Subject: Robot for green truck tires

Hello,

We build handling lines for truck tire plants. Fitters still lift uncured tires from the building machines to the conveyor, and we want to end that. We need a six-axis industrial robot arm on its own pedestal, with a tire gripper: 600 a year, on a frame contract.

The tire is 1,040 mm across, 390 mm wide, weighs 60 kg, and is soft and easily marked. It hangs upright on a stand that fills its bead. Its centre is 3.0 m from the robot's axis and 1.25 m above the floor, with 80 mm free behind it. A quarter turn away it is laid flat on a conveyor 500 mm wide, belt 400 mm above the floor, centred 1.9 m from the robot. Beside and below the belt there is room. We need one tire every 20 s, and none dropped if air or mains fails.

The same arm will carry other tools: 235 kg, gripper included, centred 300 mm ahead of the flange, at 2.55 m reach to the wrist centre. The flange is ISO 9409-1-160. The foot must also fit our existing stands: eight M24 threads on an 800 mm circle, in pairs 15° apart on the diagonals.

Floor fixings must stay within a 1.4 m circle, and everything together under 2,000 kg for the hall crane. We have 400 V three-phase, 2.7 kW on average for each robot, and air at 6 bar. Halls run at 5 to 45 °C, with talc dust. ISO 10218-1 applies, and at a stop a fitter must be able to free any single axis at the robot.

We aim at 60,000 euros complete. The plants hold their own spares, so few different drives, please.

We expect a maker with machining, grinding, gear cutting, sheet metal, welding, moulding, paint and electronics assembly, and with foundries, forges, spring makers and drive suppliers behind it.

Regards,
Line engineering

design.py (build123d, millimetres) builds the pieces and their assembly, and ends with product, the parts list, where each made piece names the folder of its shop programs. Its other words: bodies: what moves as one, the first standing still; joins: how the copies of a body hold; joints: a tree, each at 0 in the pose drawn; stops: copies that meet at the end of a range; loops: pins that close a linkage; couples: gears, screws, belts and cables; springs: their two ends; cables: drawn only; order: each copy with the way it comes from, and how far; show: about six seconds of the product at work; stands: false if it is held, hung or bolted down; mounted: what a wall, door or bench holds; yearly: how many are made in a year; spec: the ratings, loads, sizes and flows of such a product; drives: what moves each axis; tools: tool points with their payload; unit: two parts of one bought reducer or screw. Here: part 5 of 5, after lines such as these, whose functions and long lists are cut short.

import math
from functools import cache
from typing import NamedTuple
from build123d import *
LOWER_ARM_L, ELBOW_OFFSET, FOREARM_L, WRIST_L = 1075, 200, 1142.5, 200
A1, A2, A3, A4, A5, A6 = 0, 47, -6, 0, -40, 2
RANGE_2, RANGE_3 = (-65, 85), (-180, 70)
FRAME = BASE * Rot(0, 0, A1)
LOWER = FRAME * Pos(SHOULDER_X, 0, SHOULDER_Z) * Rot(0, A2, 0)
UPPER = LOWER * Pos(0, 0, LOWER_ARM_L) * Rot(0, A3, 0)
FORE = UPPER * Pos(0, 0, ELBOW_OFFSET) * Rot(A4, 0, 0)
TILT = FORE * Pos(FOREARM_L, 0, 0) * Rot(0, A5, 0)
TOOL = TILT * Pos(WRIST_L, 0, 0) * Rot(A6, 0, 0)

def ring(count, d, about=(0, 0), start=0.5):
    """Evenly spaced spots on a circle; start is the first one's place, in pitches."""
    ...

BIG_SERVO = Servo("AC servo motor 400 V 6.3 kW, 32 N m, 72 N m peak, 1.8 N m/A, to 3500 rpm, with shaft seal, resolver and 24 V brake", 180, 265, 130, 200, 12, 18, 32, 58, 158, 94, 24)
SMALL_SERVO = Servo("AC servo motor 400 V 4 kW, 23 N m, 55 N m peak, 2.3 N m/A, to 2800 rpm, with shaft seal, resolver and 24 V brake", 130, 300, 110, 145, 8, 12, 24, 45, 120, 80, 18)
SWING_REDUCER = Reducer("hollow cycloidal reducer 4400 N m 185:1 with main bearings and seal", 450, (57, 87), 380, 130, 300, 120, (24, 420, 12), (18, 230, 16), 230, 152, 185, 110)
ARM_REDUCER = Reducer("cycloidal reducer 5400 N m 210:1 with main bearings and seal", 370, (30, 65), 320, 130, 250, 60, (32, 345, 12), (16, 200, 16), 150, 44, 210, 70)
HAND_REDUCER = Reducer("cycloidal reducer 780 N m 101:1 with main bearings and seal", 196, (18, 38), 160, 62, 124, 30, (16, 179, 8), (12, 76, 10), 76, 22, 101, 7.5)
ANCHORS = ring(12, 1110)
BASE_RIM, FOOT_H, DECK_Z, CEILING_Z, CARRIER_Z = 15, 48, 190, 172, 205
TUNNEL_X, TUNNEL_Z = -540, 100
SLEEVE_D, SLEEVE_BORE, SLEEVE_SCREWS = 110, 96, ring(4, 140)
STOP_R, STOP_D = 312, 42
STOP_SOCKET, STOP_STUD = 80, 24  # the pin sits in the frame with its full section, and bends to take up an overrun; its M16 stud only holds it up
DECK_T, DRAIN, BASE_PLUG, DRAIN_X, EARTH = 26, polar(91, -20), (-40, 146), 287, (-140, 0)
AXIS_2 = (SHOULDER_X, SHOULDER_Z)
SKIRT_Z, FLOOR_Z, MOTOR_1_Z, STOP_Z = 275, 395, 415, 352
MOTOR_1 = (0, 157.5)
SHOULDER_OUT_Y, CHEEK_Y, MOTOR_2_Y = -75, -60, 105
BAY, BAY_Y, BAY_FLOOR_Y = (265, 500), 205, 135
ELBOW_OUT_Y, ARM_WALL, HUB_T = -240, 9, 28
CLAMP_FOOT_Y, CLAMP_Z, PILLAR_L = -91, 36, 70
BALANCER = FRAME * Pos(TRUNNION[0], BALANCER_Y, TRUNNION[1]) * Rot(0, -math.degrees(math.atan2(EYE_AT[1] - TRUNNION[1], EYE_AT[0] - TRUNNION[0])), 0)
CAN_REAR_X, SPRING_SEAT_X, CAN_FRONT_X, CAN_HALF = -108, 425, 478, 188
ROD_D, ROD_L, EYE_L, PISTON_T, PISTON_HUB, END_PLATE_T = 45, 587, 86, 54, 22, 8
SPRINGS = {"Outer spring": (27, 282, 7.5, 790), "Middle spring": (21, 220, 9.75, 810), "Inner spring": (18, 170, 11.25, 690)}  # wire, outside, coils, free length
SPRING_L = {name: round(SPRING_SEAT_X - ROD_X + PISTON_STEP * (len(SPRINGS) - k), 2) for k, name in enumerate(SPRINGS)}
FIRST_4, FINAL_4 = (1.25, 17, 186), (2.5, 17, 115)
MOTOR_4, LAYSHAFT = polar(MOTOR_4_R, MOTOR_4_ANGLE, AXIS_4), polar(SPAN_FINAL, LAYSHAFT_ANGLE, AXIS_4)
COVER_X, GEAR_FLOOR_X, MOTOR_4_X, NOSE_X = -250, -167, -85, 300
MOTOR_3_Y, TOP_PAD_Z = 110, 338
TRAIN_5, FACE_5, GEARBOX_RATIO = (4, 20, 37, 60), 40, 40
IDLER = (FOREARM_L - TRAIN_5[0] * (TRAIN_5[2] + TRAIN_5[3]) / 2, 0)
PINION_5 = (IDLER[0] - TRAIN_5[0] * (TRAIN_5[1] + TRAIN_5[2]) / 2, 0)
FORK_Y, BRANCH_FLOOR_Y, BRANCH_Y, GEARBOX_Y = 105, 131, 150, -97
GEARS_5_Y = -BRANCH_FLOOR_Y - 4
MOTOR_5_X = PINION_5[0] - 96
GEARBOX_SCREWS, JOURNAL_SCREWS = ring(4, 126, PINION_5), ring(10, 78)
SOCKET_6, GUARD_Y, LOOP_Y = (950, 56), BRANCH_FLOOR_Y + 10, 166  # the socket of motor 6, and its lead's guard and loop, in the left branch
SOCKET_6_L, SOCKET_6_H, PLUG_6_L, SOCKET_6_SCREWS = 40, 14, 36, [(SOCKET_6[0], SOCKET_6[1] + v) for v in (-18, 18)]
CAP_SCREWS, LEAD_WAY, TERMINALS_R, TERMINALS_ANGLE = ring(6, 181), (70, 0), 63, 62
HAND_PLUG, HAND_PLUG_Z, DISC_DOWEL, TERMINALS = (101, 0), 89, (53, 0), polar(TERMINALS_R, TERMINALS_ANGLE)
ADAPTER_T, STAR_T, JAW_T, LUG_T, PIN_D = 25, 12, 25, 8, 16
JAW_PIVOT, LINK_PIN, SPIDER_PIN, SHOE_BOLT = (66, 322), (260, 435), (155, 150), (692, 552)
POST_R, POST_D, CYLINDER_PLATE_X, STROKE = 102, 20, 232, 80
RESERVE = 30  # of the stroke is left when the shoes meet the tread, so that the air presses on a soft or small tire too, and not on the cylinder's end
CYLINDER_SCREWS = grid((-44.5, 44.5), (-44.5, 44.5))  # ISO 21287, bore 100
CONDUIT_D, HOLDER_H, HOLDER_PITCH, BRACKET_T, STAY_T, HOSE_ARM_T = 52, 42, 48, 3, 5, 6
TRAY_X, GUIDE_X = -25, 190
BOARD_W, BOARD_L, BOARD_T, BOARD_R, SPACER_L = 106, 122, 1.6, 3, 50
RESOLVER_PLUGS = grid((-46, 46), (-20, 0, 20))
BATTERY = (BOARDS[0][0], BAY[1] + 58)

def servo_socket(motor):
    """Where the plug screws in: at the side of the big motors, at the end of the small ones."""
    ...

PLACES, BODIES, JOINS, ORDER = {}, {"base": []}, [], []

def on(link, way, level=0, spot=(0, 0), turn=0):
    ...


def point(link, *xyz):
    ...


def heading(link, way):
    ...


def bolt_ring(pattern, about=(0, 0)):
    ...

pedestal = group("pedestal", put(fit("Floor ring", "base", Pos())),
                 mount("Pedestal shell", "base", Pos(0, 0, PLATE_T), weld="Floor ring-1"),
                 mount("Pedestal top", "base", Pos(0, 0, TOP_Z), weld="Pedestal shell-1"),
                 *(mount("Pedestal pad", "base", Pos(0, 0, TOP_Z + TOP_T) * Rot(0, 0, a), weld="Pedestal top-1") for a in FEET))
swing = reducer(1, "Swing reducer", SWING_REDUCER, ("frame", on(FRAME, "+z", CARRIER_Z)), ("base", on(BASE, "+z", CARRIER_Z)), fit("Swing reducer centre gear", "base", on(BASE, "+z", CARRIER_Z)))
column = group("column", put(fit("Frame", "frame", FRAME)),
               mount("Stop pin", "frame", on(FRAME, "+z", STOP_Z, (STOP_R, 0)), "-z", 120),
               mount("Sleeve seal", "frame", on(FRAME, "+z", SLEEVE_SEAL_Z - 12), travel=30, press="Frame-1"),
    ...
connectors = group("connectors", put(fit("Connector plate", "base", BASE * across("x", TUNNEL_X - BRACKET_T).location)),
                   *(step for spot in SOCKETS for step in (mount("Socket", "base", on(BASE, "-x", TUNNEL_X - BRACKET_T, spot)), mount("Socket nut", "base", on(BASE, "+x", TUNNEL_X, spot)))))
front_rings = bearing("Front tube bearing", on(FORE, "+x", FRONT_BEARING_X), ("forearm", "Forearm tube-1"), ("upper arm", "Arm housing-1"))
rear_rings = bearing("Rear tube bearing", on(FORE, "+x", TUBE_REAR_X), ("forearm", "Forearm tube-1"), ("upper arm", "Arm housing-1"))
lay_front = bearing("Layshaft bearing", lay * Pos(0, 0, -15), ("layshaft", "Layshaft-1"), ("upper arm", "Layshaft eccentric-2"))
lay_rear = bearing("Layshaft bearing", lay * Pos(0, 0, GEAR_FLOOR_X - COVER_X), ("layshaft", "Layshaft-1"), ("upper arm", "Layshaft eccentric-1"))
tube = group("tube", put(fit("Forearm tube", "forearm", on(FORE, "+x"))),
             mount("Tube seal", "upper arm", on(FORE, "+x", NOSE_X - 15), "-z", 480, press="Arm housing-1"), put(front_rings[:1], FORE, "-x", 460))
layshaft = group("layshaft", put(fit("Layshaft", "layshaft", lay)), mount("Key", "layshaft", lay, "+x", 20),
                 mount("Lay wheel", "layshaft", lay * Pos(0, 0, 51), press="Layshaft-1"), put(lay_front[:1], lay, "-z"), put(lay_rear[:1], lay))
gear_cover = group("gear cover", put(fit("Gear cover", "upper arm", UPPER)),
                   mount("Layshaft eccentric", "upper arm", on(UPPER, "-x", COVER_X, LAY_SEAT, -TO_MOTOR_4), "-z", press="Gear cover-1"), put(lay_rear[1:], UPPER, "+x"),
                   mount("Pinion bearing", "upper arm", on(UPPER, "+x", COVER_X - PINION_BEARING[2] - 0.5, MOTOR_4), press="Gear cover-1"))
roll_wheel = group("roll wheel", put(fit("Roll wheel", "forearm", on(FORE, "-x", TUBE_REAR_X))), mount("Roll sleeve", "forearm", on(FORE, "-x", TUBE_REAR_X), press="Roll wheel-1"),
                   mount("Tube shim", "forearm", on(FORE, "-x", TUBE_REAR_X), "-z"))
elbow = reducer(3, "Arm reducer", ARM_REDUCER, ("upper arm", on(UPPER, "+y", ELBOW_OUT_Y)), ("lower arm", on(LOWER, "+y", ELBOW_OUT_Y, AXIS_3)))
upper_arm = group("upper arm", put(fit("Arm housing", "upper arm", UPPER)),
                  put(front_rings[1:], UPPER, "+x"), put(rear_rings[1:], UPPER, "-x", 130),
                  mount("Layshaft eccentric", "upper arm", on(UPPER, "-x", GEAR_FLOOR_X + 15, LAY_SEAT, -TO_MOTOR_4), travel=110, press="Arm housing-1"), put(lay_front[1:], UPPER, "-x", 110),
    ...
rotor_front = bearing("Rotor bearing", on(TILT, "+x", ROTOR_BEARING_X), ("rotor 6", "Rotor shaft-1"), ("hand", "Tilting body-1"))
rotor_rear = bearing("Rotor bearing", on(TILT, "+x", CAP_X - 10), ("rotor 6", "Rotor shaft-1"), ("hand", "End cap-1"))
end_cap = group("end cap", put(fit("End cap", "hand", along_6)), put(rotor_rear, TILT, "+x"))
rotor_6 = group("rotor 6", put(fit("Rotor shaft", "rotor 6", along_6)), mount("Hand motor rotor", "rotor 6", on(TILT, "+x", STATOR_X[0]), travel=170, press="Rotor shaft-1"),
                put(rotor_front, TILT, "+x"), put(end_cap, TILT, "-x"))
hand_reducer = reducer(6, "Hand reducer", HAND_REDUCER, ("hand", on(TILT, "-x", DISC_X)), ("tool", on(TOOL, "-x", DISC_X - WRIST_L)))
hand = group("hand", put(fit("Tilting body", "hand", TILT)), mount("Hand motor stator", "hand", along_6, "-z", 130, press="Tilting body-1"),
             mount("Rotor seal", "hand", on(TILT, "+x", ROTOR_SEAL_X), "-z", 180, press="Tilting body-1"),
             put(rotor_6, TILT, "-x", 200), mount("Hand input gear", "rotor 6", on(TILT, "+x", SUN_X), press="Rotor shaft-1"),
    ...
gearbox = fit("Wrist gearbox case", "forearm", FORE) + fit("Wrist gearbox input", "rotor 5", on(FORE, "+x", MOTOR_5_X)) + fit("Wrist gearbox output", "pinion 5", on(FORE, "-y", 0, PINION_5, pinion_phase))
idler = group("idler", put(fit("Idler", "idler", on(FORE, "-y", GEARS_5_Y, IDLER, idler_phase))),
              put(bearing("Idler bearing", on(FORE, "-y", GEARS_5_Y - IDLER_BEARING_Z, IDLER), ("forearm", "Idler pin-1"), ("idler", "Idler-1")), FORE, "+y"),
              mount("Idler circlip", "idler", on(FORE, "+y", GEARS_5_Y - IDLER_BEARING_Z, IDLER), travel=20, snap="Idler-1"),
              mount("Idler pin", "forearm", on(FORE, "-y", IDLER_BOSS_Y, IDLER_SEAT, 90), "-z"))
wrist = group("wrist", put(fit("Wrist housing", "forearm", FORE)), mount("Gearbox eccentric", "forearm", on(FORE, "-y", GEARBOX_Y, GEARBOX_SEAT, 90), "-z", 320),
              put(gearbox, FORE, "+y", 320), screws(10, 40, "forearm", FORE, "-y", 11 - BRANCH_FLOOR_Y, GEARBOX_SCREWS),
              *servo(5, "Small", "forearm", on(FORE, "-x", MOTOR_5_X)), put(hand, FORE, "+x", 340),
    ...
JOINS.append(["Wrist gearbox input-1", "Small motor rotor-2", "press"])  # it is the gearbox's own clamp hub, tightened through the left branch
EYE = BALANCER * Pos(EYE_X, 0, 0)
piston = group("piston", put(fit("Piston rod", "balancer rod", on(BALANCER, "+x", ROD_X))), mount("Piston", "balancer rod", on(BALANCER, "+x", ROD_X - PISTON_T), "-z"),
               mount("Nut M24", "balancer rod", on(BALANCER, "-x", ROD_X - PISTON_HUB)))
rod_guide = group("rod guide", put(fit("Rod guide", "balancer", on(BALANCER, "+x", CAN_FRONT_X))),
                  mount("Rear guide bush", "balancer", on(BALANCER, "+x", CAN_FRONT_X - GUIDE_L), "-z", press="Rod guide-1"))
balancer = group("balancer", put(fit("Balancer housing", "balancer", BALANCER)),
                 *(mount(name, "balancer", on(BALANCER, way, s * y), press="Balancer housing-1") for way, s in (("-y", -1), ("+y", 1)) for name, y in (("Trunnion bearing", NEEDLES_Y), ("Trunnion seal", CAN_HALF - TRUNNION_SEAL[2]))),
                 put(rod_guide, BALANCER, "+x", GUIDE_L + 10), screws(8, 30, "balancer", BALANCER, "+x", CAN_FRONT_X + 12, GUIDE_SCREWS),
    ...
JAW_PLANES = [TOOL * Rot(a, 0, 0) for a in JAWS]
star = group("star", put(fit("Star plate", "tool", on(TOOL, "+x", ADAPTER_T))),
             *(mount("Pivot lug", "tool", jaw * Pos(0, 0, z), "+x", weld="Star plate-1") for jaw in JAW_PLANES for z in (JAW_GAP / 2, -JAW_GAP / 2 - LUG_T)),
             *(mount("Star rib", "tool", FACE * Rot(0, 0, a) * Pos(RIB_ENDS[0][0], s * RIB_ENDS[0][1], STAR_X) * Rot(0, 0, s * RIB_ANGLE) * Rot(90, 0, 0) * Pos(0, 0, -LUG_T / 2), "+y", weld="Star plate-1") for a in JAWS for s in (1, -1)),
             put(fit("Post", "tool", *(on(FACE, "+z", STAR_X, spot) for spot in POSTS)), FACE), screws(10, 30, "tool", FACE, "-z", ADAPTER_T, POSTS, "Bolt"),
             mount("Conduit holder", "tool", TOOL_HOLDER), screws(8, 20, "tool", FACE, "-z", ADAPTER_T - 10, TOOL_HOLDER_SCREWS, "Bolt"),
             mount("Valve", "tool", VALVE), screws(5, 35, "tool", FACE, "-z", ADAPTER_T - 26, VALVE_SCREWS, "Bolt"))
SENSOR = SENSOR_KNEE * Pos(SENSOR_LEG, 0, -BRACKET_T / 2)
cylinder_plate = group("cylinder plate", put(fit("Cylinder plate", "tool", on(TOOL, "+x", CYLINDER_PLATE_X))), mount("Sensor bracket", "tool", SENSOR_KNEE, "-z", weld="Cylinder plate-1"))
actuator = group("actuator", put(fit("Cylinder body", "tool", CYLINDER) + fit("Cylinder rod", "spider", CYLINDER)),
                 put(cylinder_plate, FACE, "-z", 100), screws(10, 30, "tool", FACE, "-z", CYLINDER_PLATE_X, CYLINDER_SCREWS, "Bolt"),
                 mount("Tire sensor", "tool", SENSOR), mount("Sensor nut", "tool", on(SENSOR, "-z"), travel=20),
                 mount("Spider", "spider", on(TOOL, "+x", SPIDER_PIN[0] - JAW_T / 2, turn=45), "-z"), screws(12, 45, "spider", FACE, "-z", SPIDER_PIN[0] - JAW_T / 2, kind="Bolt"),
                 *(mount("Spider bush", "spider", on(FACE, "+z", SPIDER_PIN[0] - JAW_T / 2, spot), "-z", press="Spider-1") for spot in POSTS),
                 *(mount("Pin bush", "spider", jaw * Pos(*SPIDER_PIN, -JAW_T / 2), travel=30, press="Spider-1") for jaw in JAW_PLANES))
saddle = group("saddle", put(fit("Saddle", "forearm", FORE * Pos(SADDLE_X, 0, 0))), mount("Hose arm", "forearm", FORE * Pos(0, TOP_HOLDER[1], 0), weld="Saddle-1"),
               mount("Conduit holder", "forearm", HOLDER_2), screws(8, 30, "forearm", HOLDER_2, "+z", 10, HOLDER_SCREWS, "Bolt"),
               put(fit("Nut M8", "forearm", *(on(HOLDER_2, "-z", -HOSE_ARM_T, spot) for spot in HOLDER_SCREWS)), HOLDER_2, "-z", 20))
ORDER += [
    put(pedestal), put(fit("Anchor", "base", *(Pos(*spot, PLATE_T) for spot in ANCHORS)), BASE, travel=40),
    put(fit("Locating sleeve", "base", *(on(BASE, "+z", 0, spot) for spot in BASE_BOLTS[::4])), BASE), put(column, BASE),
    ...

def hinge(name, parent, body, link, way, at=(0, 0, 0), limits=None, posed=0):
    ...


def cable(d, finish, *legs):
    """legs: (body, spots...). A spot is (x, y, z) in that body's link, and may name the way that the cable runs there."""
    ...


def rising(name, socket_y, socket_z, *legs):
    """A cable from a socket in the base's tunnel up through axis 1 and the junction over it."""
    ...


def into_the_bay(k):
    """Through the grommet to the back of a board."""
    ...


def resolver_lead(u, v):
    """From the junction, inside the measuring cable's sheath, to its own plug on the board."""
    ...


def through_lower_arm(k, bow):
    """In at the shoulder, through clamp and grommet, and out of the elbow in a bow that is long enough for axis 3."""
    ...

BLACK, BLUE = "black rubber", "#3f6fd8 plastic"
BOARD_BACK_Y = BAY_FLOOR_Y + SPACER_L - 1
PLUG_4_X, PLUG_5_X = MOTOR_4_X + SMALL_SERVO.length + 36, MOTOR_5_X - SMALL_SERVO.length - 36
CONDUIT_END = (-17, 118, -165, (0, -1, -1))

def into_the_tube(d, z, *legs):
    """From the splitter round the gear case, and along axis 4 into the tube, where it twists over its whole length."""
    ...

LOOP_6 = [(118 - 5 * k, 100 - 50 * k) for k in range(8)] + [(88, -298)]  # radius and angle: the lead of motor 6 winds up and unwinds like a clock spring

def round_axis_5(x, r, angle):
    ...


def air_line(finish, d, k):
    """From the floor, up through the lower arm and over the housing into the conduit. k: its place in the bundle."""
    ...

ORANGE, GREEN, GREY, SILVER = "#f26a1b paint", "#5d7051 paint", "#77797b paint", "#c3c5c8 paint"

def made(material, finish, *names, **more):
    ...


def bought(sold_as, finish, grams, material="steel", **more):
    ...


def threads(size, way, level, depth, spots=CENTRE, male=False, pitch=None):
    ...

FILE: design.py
def servo_pieces(name, motor):
    shares = {"housing": (ORANGE, 0.22), "stator": ("copper", 0.38), "rotor": ("steel", 0.23), "bearing": ("steel", 0.01), "brake": ("blackened steel", 0.1), "resolver": ("copper", 0.01), "cap": (ORANGE, 0.04)}
    pieces = {f"{name} {part}": bought(motor.name, finish, 1000 * motor.kg * share) for part, (finish, share) in shares.items()}
    socket = servo_socket(motor).location
    pieces[f"{name} cap"]["threads"] = [{"male": False, "d": 20, "pitch": 1.5, "from": point(socket, 0, 0, 0), "to": point(socket, 0, 0, -9)}]
    return pieces | {f"{name} O-ring": {"bought": f"ORING {motor.pilot - 5}x3", "material": "rubber NBR"}}


def reducer_pieces(name, unit, finish):
    shares = {"case": (finish, 0.37), "carrier": ("blackened steel", 0.32), "main bearing": ("steel", 0.025), "disc": ("steel", 0.112), "crank": ("steel", 0.012)}
    pieces = {f"{name} {part}": bought(unit.name, look, 1000 * unit.kg * share) for part, (look, share) in shares.items()}
    pieces[f"{name} carrier"]["threads"] = threads(unit.carrier_screws[2], "-z", 0, 1.9 * unit.carrier_screws[2], bolt_ring(unit.carrier_screws))
    return pieces | {f"{name} O-ring": {"bought": f"ORING {unit.body - 5}x3", "material": "rubber NBR"}}


def races(name, sold_as, grams):
    return {f"{name} {race}": bought(sold_as, "steel", grams * share) for race, share in (("inner", 0.35), ("outer", 0.65))}


GEARBOX = f"right-angle hypoid and planetary gearbox {GEARBOX_RATIO}:1, 600 N m, 1100 N m peak, 3 arcmin, sealed, with clamp hub and tapered output bearings for 28 kN"
HAND_MOTOR = "frameless AC servo motor 400 V 2 kW, 8 N m, 20 N m peak, 1.6 N m/A, to 4000 rpm"
HAND_BRAKE = "spring-applied brake 24 V 12 N m with resolver"
AIR_CYLINDER = f"compact air cylinder ISO 21287, bore 100, stroke {STROKE}, 6 bar, with two reed switches and pilot check valves"

PROTECTOR = [(*spot, (0.3, 0.16, 0.94)) for spot in ((908, -229, -19), (920, -223, 19))]

# The machined joint faces of the oil rooms take flange sealant, and the screws of the drives (class 12.9) thread locker; neither is a piece
# Ductile iron is GJS-500-7, A356 is aged to T6, 42CrMo4 comes tempered, and the springs are hot-coiled 51CrV4
# The maker also grinds the flanks of the hardened gears
product = {
    "name": "Six-axis tire-handling robot, 235 kg, 2.55 m",
    "yearly": 600,
    "pieces": {
        **made("mild steel S235", GREEN, "Floor ring", "Pedestal shell", "Pedestal top", "Pedestal pad"),
        **made("ductile iron", ORANGE, "Base", "Lower arm", "Balancer housing", "Forearm tube", "Tilting body"),
        **made("ductile iron", ORANGE, "Frame", threads=threads(16, "-z", STOP_Z + STOP_SOCKET, STOP_STUD + 4, [(STOP_R, 0)])),
        **made("ductile iron", ORANGE, "Rod eye", threads=threads(24, "-x", -EYE_L, 38)),
        **made("aluminium A356", ORANGE, "Arm housing", "Gear cover", "Wrist housing", "Wrist cover", "Brake cover"),
        **made("mild steel S235", ORANGE, "Connector plate", "Bay cover", "Button guard", "End plate", "Cable guide"),
        **made("mild steel S235", "#1c1c1e paint", "Calibration cover"),
        **made("acetal (POM)", "black plastic", "Cable guard"),
        **made("alloy steel 42CrMo4", ORANGE, "Stop pin", threads=threads(16, "+z", STOP_SOCKET + STOP_STUD, STOP_STUD - 5, male=True)),
        **made("steel C45", ORANGE, "End cap"),
        **made("case-hardening steel 16MnCr5", ORANGE, "Trunnion pin"),
        **made("steel C45", "blackened steel", "Locating sleeve", "Piston", "Eye spacer", "Roll sleeve", "Journal"),
        **made("steel C45", "steel", "Rotor shaft", "Layshaft eccentric", "Gearbox eccentric"),
        **made("ductile iron", "steel", "Rod guide"),
        **made("alloy steel 42CrMo4", "blackened steel", "Idler pin", "Tool disc"),
        **made("alloy steel 42CrMo4", ORANGE, "Eye pin"),
        **made("alloy steel 42CrMo4", "chrome", "Piston rod", threads=threads(24, "+z", ROD_L + 33, 27, male=True) + threads(24, "-z", 1 - PISTON_T, 33, male=True)),
        **made("phosphor bronze", "bronze", "Guide bush"),
        **made("case-hardening steel 16MnCr5", "steel", "Roll wheel", "Layshaft", "Lay wheel", "Roll pinion", "Bend wheel", "Idler", "Bend pinion"),
        **made("FR4", "green plastic", "Measurement board", "Brake release board"),
        **made("stainless steel 304", "stainless steel", "Hose tray", "Hose arm", "Saddle", "Side plate"),
        **made("aluminium 6061-T6", "aluminium", "Adapter", "Cable sleeve"),
        **made("mild steel S235", GREY, "Star plate", "Star rib", "Pivot lug", "Jaw arm", "Spider", "Cylinder plate", "Sensor bracket"),
        **made("mild steel S235", "zinc steel", "Link"),
        **made("mild steel S235", SILVER, "Shoe", "Shoe lug"),
        **made("steel C45", "chrome", "Post"),
        **made("aluminium A356", "aluminium", "Hook"),
        **servo_pieces("Big motor", BIG_SERVO), **servo_pieces("Small motor", SMALL_SERVO),
        **reducer_pieces("Swing reducer", SWING_REDUCER, ORANGE), **reducer_pieces("Arm reducer", ARM_REDUCER, ORANGE), **reducer_pieces("Hand reducer", HAND_REDUCER, ORANGE),
        "Swing reducer centre gear": bought(SWING_REDUCER.name, "steel", 6500),
        "Swing input gear": bought(SWING_REDUCER.name, "steel", 370),
        "Shoulder input gear": bought(ARM_REDUCER.name, "steel", 370),
        "Elbow input gear": bought(ARM_REDUCER.name, "steel", 2200),
        "Hand input gear": bought(HAND_REDUCER.name, "steel", 35),
        "Wrist gearbox case": bought(GEARBOX, "aluminium", 8800, threads=threads(10, "-y", GEARBOX_Y, 24, GEARBOX_SCREWS) + threads(8, "-x", MOTOR_5_X, 20, ring(4, SMALL_SERVO.circle))),
        "Wrist gearbox input": bought(GEARBOX, "steel", 650),
        "Wrist gearbox output": bought(GEARBOX, "steel", 5000),
        "Hand motor stator": bought(HAND_MOTOR, "copper", 4200),
        "Hand motor rotor": bought(HAND_MOTOR, "steel", 1700),
        "Hand brake": bought(HAND_BRAKE, "blackened steel", 1300),
        "Hand brake disc": bought(HAND_BRAKE, "steel", 200),
        "Hand resolver rotor": bought(HAND_BRAKE, "copper", 70),
        **races("Front tube bearing", "tapered roller bearing 32932, 160 x 220 x 38", 4200),
        **races("Rear tube bearing", "tapered roller bearing 32928, 140 x 190 x 32", 2500),
        **races("Layshaft bearing", "cylindrical roller bearing NJ 205 C4, 25 x 52 x 15", 140),
        **races("Journal bearing", "sealed ball bearing 61920-2RS C3, 100 x 140 x 20", 830),
        **races("Idler bearing", "cylindrical roller bearing NUP 2208, 40 x 80 x 23", 510),
        **races("Eye bearing", "spherical roller bearing 22207 with grease groove, 35 x 72 x 23", 430),
        "Rotor bearing inner": {"bought": "BEARING 6004"}, "Rotor bearing outer": {"bought": "BEARING 6004"},
        "Trunnion bearing": bought("needle roller bearing NK 50/25, 50 x 62 x 25", "steel", 160),
        "Pinion bearing": bought("drawn-cup needle roller bearing HK 1712, 17 x 23 x 12", "steel", 12),
        "Idler circlip": bought("internal circlip DIN 472 80 x 2.5", "blackened steel", 22, "spring steel", flexible=True),
        "Tube shim": bought("peel shim ring 140 x 154 x 1", "steel", 25),
        "Journal shim": bought("peel shim ring 100 x 111 x 1", "steel", 14),
        "Roll seal": bought("radial lip seal 70 x 90 x 10", BLACK, 40, "rubber NBR"),
        "Tube seal": bought("radial lip seal 190 x 220 x 15", BLACK, 230, "rubber NBR"),
        "Sleeve seal": bought("radial lip seal 110 x 130 x 12", BLACK, 70, "rubber NBR"),
        "Journal seal": bought("radial lip seal 100 x 120 x 7.5", BLACK, 45, "rubber NBR"),
        "Rotor seal": bought("radial lip seal 20 x 35 x 7", BLACK, 8, "rubber NBR"),
        "Outer eye seal": bought("radial lip seal 45 x 72 x 8", BLACK, 35, "rubber NBR"),
        "Inner eye seal": bought("radial lip seal 45 x 65 x 8", BLACK, 25, "rubber NBR"),
        "Trunnion seal": bought("needle bearing's lip seal 50 x 62 x 5", BLACK, 10, "rubber NBR"),
        "Rear guide bush": bought("wrapped bronze bush with grease pockets, ISO 3547, 45 x 50 x 50", "bronze", 160, "bronze"),
        "Rod wiper": bought("metal-cased rod wiper seal 45 x 55 x 7", BLACK, 14, "rubber NBR"),
        "Grease nipple": bought("grease nipple DIN 71412 A M8", "zinc steel", 4.5, threads=threads(8, "+z", 0, 5.5, male=True)),
        "Hand oil plug": bought("magnetic oil plug M10 with bonded seal", "blackened steel", 8, threads=threads(10, "+z", 0, 8, male=True)),
        "Damper": bought("polyurethane buffer 50 x 20, 92 Shore A, on a steel plate with M10 stud", ORANGE, 95, threads=threads(10, "+z", 0, 16, male=True)),
        "Elbow damper": bought("polyurethane stop pad 50 x 30 x 20, 92 Shore A, on a steel plate with two holes", ORANGE, 60),
        "Oil plug": bought("magnetic oil plug M20 with bonded seal", "blackened steel", 55, threads=threads(20, "+z", 0, 12, male=True)),
        "Anchor": bought("bonded floor anchor M24 with nut and washer", GREEN, 370),
        **made("spring steel", "blackened steel", *SPRINGS),
        "Motor plug": bought("keyed hybrid motor plug 630 V 40 A: power, brake and resolver", "nickel", 120, threads=threads(20, "+z", 0, 9, male=True, pitch=1.5)),
        "Hand motor plug": bought("keyed hybrid motor plug M17, 630 V 15 A: power, brake and resolver", "nickel", 50, threads=threads(17, "+z", 0, 8, male=True, pitch=1)),
        "Hand motor socket": bought("keyed hybrid motor socket M17 with foot and strain relief, 630 V 15 A", "nickel", 70, threads=threads(17, "-x", -SOCKET_6_L / 2, 8, [(0, SOCKET_6_H)], pitch=1)),
        "Terminal block": bought("keyed plug-in terminal block, 630 V 15 A: power, brake and resolver", "green plastic", 15, "PA6"),
        "Socket": bought("keyed modular panel socket M50, 630 V 40 A, sealed", "aluminium", 300, "aluminium", threads=threads(50, "+z", 0, 12, male=True, pitch=1.5)),
        "Socket nut": bought("ring nut M50 x 1.5", "aluminium", 20, "aluminium", threads=threads(50, "+z", 6, 6, pitch=1.5)),
        "Harness splitter": bought("moulded harness junction", "black plastic", 150, "PA6"),
        "Conduit holder": bought("conduit holder NW 52", "black plastic", 150, "PA6"),
        "Battery": bought("lithium battery pack 7.2 V 2.6 Ah with fuse, diode and plug", "blue plastic", 70, "ABS"),
        "Spacer": bought("hexagon spacer M4 x 50, male and female", "brass", 16, "brass", threads=threads(4, "+z", 0, 7.5, male=True) + threads(4, "+z", SPACER_L, 12)),
        "Pillar": bought("hexagon spacer M6 x 70, male and female", "zinc steel", 46, threads=threads(6, "+z", 0, 7.5, male=True) + threads(6, "+z", PILLAR_L, 12)),
        "Harness clamp": bought("cable clamp NW 52 with split rubber insert", "black plastic", 200, "PA6"),
        "Harness junction": bought("moulded harness junction with strain relief", "black plastic", 220, "PA6"),
        "Arm grommet": bought("split expanding rubber cable seal for a hole of 80", BLACK, 110, "rubber EPDM"),
        "Bay grommet": bought("split expanding rubber cable seal for a hole of 70", BLACK, 90, "rubber EPDM"),
        "Bay gasket": bought("self-adhesive closed-cell EPDM foam tape 5 x 1.5, drawn squeezed to 1", BLACK, 1, "foam"),
        "Sealing washer": bought("bonded sealing washer 6.7 x 11 x 1", "zinc steel", 0.45),
        "Sleeve O-ring": {"bought": f"ORING {SLEEVE_D - 5}x3", "material": "rubber NBR"},
        "Hose fitting": bought("push-in fitting M10 with sealing thread, for a hose of 8", "nickel", 18, "brass", threads=threads(10, "+z", 0, 12, male=True)),
        "Earth lug": bought("ring terminal M6 for 6 mm2", "tin", 1.8, "copper"),
        "Floor plug": bought("keyed multi-coupling plug for two air hoses and a 24 V lead", "aluminium", 250, "aluminium"),
        "Button cap": bought("sealing push-button cap", BLACK, 1, "silicone"),
        "Cylinder body": bought(AIR_CYLINDER, "aluminium", 2700, "aluminium", threads=threads(10, "-z", 0, 20, CYLINDER_SCREWS)),
        "Cylinder rod": bought(AIR_CYLINDER, "chrome", 770, threads=threads(12, "-z", SPIDER_PIN[0] + JAW_T / 2 - CYLINDER_PLATE_X - STAR_T, 22)),
        "Valve": bought("bistable 5/2 solenoid valve 24 V 2 W, with push-in ports and plug", "aluminium", 240, "aluminium"),
        "Tire sensor": bought("photoelectric sensor M18 with background suppression, range 600, 24 V", "nickel", 60, "brass", threads=threads(18, "+z", BRACKET_T, 9, male=True, pitch=1)),
        "Sensor nut": bought("sensor nut M18 x 1", "nickel", 8, "brass", threads=threads(18, "+z", 4, 4, pitch=1)),
        "Spider bush": bought("wrapped PTFE-lined bush 20 x 23 x 25", "bronze", 20, "bronze"),
        "Pin bush": bought("wrapped PTFE-lined bush 16 x 18 x 25", "bronze", 10, "bronze"),
        "Clevis pin": bought("grooved clevis pin 16, grip 42.5", "zinc steel", 85),
        "E-clip": {"bought": "DIN6799 12"},
        "Key": bought("parallel key DIN 6885 A 8 x 7 x 28", "steel", 12),
        "Diamond pin 10x28": bought("diamond dowel pin 10 r6 x 28, hardened and ground, head 9.96", "steel", 14),
        "Diamond pin 8x20": bought("diamond dowel pin 8 r6 x 20, hardened and ground, head 7.96", "steel", 7),
        "Diamond pin 6x16": bought("diamond dowel pin 6 r6 x 16, hardened and ground, head 5.96", "steel", 3),
        "Diamond pin 12x50": bought("diamond dowel pin 12 r6 x 50, hardened and ground, head 11.96", "steel", 32),
        "Washer M24": {"bought": "ISO7089 M24"},
        **{name: {"bought": f"{standard} {name.split()[1]}", **look} for name in PLACES
           for kind, standard, look in (("Screw", "ISO4762", {"finish": ORANGE}), ("Bolt", "ISO4762", {"finish": "zinc steel"}), ("Nut", "ISO7040", {}), ("Dowel", "ISO2338", {})) if name.split()[0] == kind},
        "Screw M24x90": bought("socket cap screw M24 x 90, class 8.8", "blackened steel", 460, threads=threads(24, "+z", 0, 90, male=True)),
        "Tire": bought("uncured truck tire, 22.5 inch bead", BLACK, 60000, "rubber", prop=True)},
    "bodies": BODIES,
    "joins": JOINS,

    "joints": [
        hinge("axis 1", "base", "frame", FRAME, "+z", (0, 0, CARRIER_Z + 60), (-170, 170), A1),
        hinge("axis 2", "frame", "lower arm", LOWER, "+y", (0, SHOULDER_OUT_Y + 60, 0), RANGE_2, A2),
        hinge("axis 3", "lower arm", "upper arm", UPPER, "+y", (0, ELBOW_OUT_Y + 60, 0), RANGE_3, A3),
        hinge("axis 4", "upper arm", "forearm", FORE, "+x", limits=(-300, 300), posed=A4),
        hinge("axis 5", "forearm", "hand", TILT, "+y", limits=(-120, 120), posed=A5),
        hinge("axis 6", "hand", "tool", TOOL, "+x", (-60, 0, 0), (-360, 360), A6),
        hinge("rotor 1", "frame", "rotor 1", on(FRAME, "+z", MOTOR_1_Z + 90, MOTOR_1), "+z"),
        hinge("rotor 2", "frame", "rotor 2", on(FRAME, "+y", MOTOR_2_Y + 90, AXIS_2), "+z"),
        hinge("rotor 3", "upper arm", "rotor 3", on(UPPER, "+y", MOTOR_3_Y + 90), "+z"),
        hinge("layshaft", "upper arm", "layshaft", on(UPPER, "+x", GEAR_FLOOR_X - 40, LAYSHAFT), "+z"),
        hinge("rotor 4", "upper arm", "rotor 4", on(UPPER, "+x", MOTOR_4_X + 80, MOTOR_4), "+z"),
        hinge("idler", "forearm", "idler", on(FORE, "+y", GEARS_5_Y - 14, IDLER), "+z"),
        hinge("pinion 5", "forearm", "pinion 5", on(FORE, "+y", -45, PINION_5), "+z"),
        hinge("rotor 5", "forearm", "rotor 5", FORE, "+x", (MOTOR_5_X - 80, 0, 0)),
        hinge("rotor 6", "hand", "rotor 6", TILT, "+x"),
        hinge("balancer", "frame", "balancer", BALANCER, "+y"),
        {"name": "balancer rod", "type": "slide", "on": "balancer", "moves": "balancer rod", "at": point(BALANCER, CAN_FRONT_X, 0, 0), "axis": heading(BALANCER, "+x")},
        {"name": "grip", "type": "slide", "on": "tool", "moves": "spider", "at": point(TOOL, SPIDER_PIN[0], 0, 0), "axis": heading(TOOL, "+x"), "range": [-RESERVE, STROKE - RESERVE]},
        *(hinge(f"jaw {k}", "tool", f"jaw {k}", jaw, "+z", (*JAW_PIVOT, 0)) for k, jaw in enumerate(JAW_PLANES, 1)),
        *(hinge(f"link {k}", "spider", f"link {k}", jaw, "+z", (*SPIDER_PIN, 0)) for k, jaw in enumerate(JAW_PLANES, 1))],
    "loops": [{"between": ["balancer rod", "lower arm"], "at": point(EYE, 0, 0, 0), "axis": heading(EYE, "+y")},
              *({"between": [f"link {k}", f"jaw {k}"], "at": point(jaw, *LINK_PIN, 0), "axis": heading(jaw, "+z")} for k, jaw in enumerate(JAW_PLANES, 1))],
    "stops": [{"joint": "grip", "at": at, "between": ["Cylinder rod-1", "Cylinder body-1"]} for at in (-RESERVE, STROKE - RESERVE)],
    "couples": [
        {"follows": "rotor 1", "drive": "axis 1", "ratio": -SWING_REDUCER.ratio, "between": ["Swing input gear-1", "Swing reducer centre gear-1"], "unit": True},
        {"follows": "rotor 2", "drive": "axis 2", "ratio": ARM_REDUCER.ratio, "between": ["Shoulder input gear-1", "Arm reducer crank-4"], "unit": True},
        {"follows": "rotor 3", "drive": "axis 3", "ratio": -ARM_REDUCER.ratio, "between": ["Elbow input gear-1", "Arm reducer crank-1"], "unit": True},
        {"follows": "layshaft", "drive": "axis 4", "ratio": -FINAL_4[2] / FINAL_4[1], "between": ["Layshaft-1", "Roll wheel-1"]},
        {"follows": "rotor 4", "drive": "layshaft", "ratio": -FIRST_4[2] / FIRST_4[1], "between": ["Roll pinion-1", "Lay wheel-1"]},
        {"follows": "idler", "drive": "axis 5", "ratio": -TRAIN_5[3] / TRAIN_5[2], "between": ["Idler-1", "Bend wheel-1"]},
        {"follows": "pinion 5", "drive": "idler", "ratio": -TRAIN_5[2] / TRAIN_5[1], "between": ["Bend pinion-1", "Idler-1"]},
        {"follows": "rotor 5", "drive": "pinion 5", "ratio": GEARBOX_RATIO, "between": ["Wrist gearbox input-1", "Wrist gearbox output-1"], "unit": True},
        {"follows": "rotor 6", "drive": "axis 6", "ratio": HAND_REDUCER.ratio, "between": ["Hand input gear-1", "Hand reducer crank-1"], "unit": True}],
    "springs": [{"copy": f"{name}-1", "from": ["balancer", point(BALANCER, SPRING_SEAT_X, 0, 0)], "to": ["balancer rod", point(BALANCER, SPRING_SEAT_X - SPRING_L[name], 0, 0)]} for name in SPRINGS],
    # Motor, ratio and losses give 5000, 5700, 5700, 1630, 2380 and 680 N m for good; where less is listed, the reducer or the teeth set the limit
    # Top speed lasts a second or two, on the motors' peak curve: 3080, 3150, 3150, 2100, 2400 and 3200 rpm, with a back-EMF of 343 V at most
    "drives": [
        {"joint": "axis 1", "by": ["Big motor stator-2", "Big motor rotor-2"], "rated": 4400, "peak": 11000, "speed": 100, "brake": True},
        {"joint": "axis 2", "by": ["Big motor stator-3", "Big motor rotor-3"], "rated": 5400, "peak": 11000, "speed": 90, "brake": True},
        {"joint": "axis 3", "by": ["Big motor stator-1", "Big motor rotor-1"], "rated": 5400, "peak": 11000, "speed": 90, "brake": True},
        {"joint": "axis 4", "by": ["Small motor stator-1", "Small motor rotor-1"], "rated": 1600, "peak": 3100, "speed": 170, "brake": True},
        {"joint": "axis 5", "by": ["Small motor stator-2", "Small motor rotor-2"], "rated": 1720, "peak": 3100, "speed": 120, "brake": True},
        {"joint": "axis 6", "by": ["Hand motor stator-1", "Hand motor rotor-1"], "rated": 650, "peak": 1600, "speed": 190, "brake": True},
        {"joint": "grip", "by": ["Cylinder body-1", "Cylinder rod-1"], "rated": 4400, "peak": 4700, "speed": 100}],
    "tools": [{"on": "Tool disc-1", "at": point(TOOL, 300, 0, 0), "payload_kg": 235}],  # the gripper is part of these 235 kg, and not on top of them
    # Rails, all fused in the cabinet. Its stop buttons open two contactors in series, which cut the drives and the current of the brakes' coils.
    #   400 V, 3 phases and earth, by the power socket: drives 1 to 3, 18 A (40 A peak), 4 mm2; drives 4 and 5, 10 A (24 A), 1.5 mm2; drive 6, 5 A (12.5 A), 0.75 mm2.
    #     Motors 1 and 2 have a cable each; 3 to 6 take the arm harness to the splitter, and a cable each from there; that of motor 6 plugs in under the left wrist cover.
    #     Earth goes to each motor, and to the base's own screw.
    #   24 V 6 A, RUN, through both contactors and by the signal socket to the brake release board, which hands it to the six coils; their other ends lie on 0 V.
    #   24 V 1 A, SERVICE, to that board's buttons: live only while the key switch in the cabinet is turned, which opens the contactors. A button lifts its own brake.
    #   24 V 0.5 A, measuring, by the signal socket to the measurement board, which sends the drives all six angles 8000 times a second; its battery gives 7.2 V.
    #     In the junction over axis 1 each brake's pair and each resolver's three pairs cross from the boards' cables into that motor's cable.
    #   24 V 1 A and air at 6 bar, gripper, by the floor plug: the grey lead to the valve, the cylinder's switches and the tire sensor; one blue hose feeds the valve, the other vents it.
    #     The conduit slides in its holders. With it and this gripper the controller must keep axes 4, 5 and 6 within about 90, 95 and 120 degrees; the ranges above are the bare robot's
    "cables": [
        rising("motor 1", 52, 112, ("frame", (-70, 26, 480), (-165, 62, 510), (-215, 130, 590), (-126, 157.5, 652, "+x"))),
        rising("motor 2", 60, 94, ("frame", (15, 42, 560), (28, 56, 715), (60, 190, 780), (115, 310, 780), (194, 332, 780, "+x"))),
        rising("arm", 38, 96, ("frame", (22, -98, 496), (85, -205, 492), (150, -330, 505), (205, -392, 620)), through_lower_arm(0, 0),
               ("upper arm", (40, -285, 232), (105, -195, 305), (GUIDE_X - 8, -110, 354), (GUIDE_X, -44, 361, "+y"))),
        rising("measuring", -40, 92, into_the_bay(0)), rising("brakes", -56, 92, into_the_bay(1)),
        cable(4, "#9acd32 plastic", ("base", (TUNNEL_X + 27, 38, 114, "+x"), (-300, 20, 135), (EARTH[0] - 14, -18, 150), (EARTH[0], -18, CEILING_Z - 1, "+z"))),
        cable(8, "clear", ("base", (*DRAIN, CEILING_Z - 22, "-z"), (135, -35, 108, "+x"), (DRAIN_X - 20, *BASE_PLUG, "+x"))),  # the drain hose of axis 1
        *(resolver_lead(*spot) for spot in RESOLVER_PLUGS),
        *(cable(1.8, colour, ("frame", (BATTERY[0] + u, 152, BATTERY[1] - 11, "-z"), (BATTERY[0] + u, BOARD_BACK_Y, BAY[1] + 24, "+y"))) for u, colour in ((-1, "red plastic"), (1, "black plastic"))),
        cable(14, BLACK, ("upper arm", (GUIDE_X + 9, 44, 369, "+y"), (200, 170, 325), (205, 305, 240), (200, 345, 70), (126, 347, 0, "-x"))),
        cable(12, BLACK, ("upper arm", (GUIDE_X + 9, 44, 352, "+y"), (245, 122, 320), (320, 172, 245), (308, 179, 182), (PLUG_4_X, MOTOR_4[0] - 36, MOTOR_4[1], "-x"))),
        into_the_tube(12, 8, ("forearm", (270, -10, 8), (350, -36, 0, "+x"), (PLUG_5_X, -36, 0, "+x"))),
        into_the_tube(10, -8, ("forearm", (270, 10, -8), (430, 76, 0, "+x"), (740, 76, 0, "+x"), (810, 110, 28), (SOCKET_6[0] - SOCKET_6_L / 2 - PLUG_6_L, BRANCH_FLOOR_Y + SOCKET_6_H, SOCKET_6[1], "+x"))),
        cable(10, BLACK, ("forearm", (SOCKET_6[0] + SOCKET_6_L / 2, BRANCH_FLOOR_Y + SOCKET_6_H, SOCKET_6[1], "+x"), *(round_axis_5(FOREARM_L, *spot) for spot in LOOP_6[:4])),
              ("hand", *(round_axis_5(0, r, a + A5) for r, a in LOOP_6[4:]), (52, LOOP_Y, 0, "-x"), (38, LOOP_Y, 0, "-x"), (6, LOOP_Y - 32, 0, "-y"), (6, 102, 0, "-y"), (-26, *LEAD_WAY, "-x"), (-94, *LEAD_WAY, "-x"),
               (-128, 50, 28, (0, -0.6, 0.8)), (-94, *TERMINALS, "+x"))),
        cable(6, BLACK, ("hand", (-90, 43, 48, (0, 0.7, -0.7)), (-90, 55, 20, "-z"), (-70, 55, 0, "+x"), (-57, 55, 0, "+x"))),
        cable(5, BLACK, ("hand", (-94, 20, 61, "-x"), (-120, 8, 25, (0, -0.3, -0.95)))),
        air_line(BLUE, 10, 2), air_line(BLUE, 10, 1), air_line("#b9b9b4 plastic", 8, 0),
        cable(CONDUIT_D, "black plastic", ("forearm", (592, -181, 8, (0.66, 0, -0.75)), (644, -181, -53, (0.66, 0, -0.75)), (755, -212, -132), (858, -232, -102), *PROTECTOR, (926, -205, 110), (924, -130, 200), (900, -10, 232, "+y"), (900, 50, 232, "+y"), (975, 205, 262)),
              ("tool", (-135, 270, 225), (-70, 310, 50), (-17, 175, -108, (0, -1, -1)), CONDUIT_END)),
        cable(72, "black plastic", ("forearm", *PROTECTOR)),  # it is a wear ring, clipped on the conduit
        *(cable(10, BLUE, ("tool", (-17 + s, *CONDUIT_END[1:]), (-12 + s, 80, -186), (-5 + s, 54, -152), (s, 86, -96), (5 + s, 146, -20), (10, 176 + 2 * s, 66 + s), (12, 146 + 2 * s, 123 + 2 * s, (0, -1, 1)))) for s in (-6, 6)),
        *(cable(8, BLUE, ("tool", (12, 123 + s, 146 + s, (0, -1, 1)), (14, 55 + s, 195 + s), (50, 12 + s, 212 + s), (200, s, 175 + s), (297 + 4 * s, 0, 120), (317 + 4 * s, 0, 57, "-z"))) for s in (-14, 14)),
        cable(5, BLACK, ("tool", CONDUIT_END, (-30, 84, -184), (-30, 62, -150), (-30, 110, -85), (-10, 205, 40), (8, 232, 170), (8, 188, 188, (0, -1, -1)))),
        cable(5, BLACK, ("tool", CONDUIT_END, (10, 50, -205), (90, 0, -150), (*point(TOOL.inverse() * SENSOR, 0, 0, -6), tuple(heading(TOOL.inverse() * SENSOR, "+z"))))),
        cable(4, BLACK, ("tool", CONDUIT_END, (10, 58, -212), (90, 28, -165), (260, 28, -125), (300, 28, -57, "+z")))],
    "order": ORDER,
    "show": [{"move": {"axis 2": -32, "axis 3": 36, "axis 5": -4}, "seconds": 1},
             {"move": {"axis 1": 60, "axis 2": -35, "axis 3": 14, "axis 4": 35, "axis 5": 60, "axis 6": 45}, "seconds": 1},
             {"move": {"axis 1": 100, "axis 2": -17, "axis 3": 11, "axis 4": 0, "axis 5": 95, "axis 6": 90}, "seconds": 1},
             {"move": {"grip": STROKE - RESERVE}, "seconds": 0.6}, {"move": {"grip": 0}, "seconds": 0.6},
             {"move": {"axis 1": 0, "axis 2": -32, "axis 3": 36, "axis 5": -4, "axis 6": 0}, "seconds": 1.6},
             {"move": {"axis 2": 0, "axis 3": 0, "axis 5": 0}, "seconds": 1}],
    "stands": False,
    "mounted": ["Floor ring-1", *(f"Anchor-{k + 1}" for k in range(len(ANCHORS)))],
    "spec": {"grams": 1310000 + 310000 + 95000, "volts": 400, "watts": 2700}}
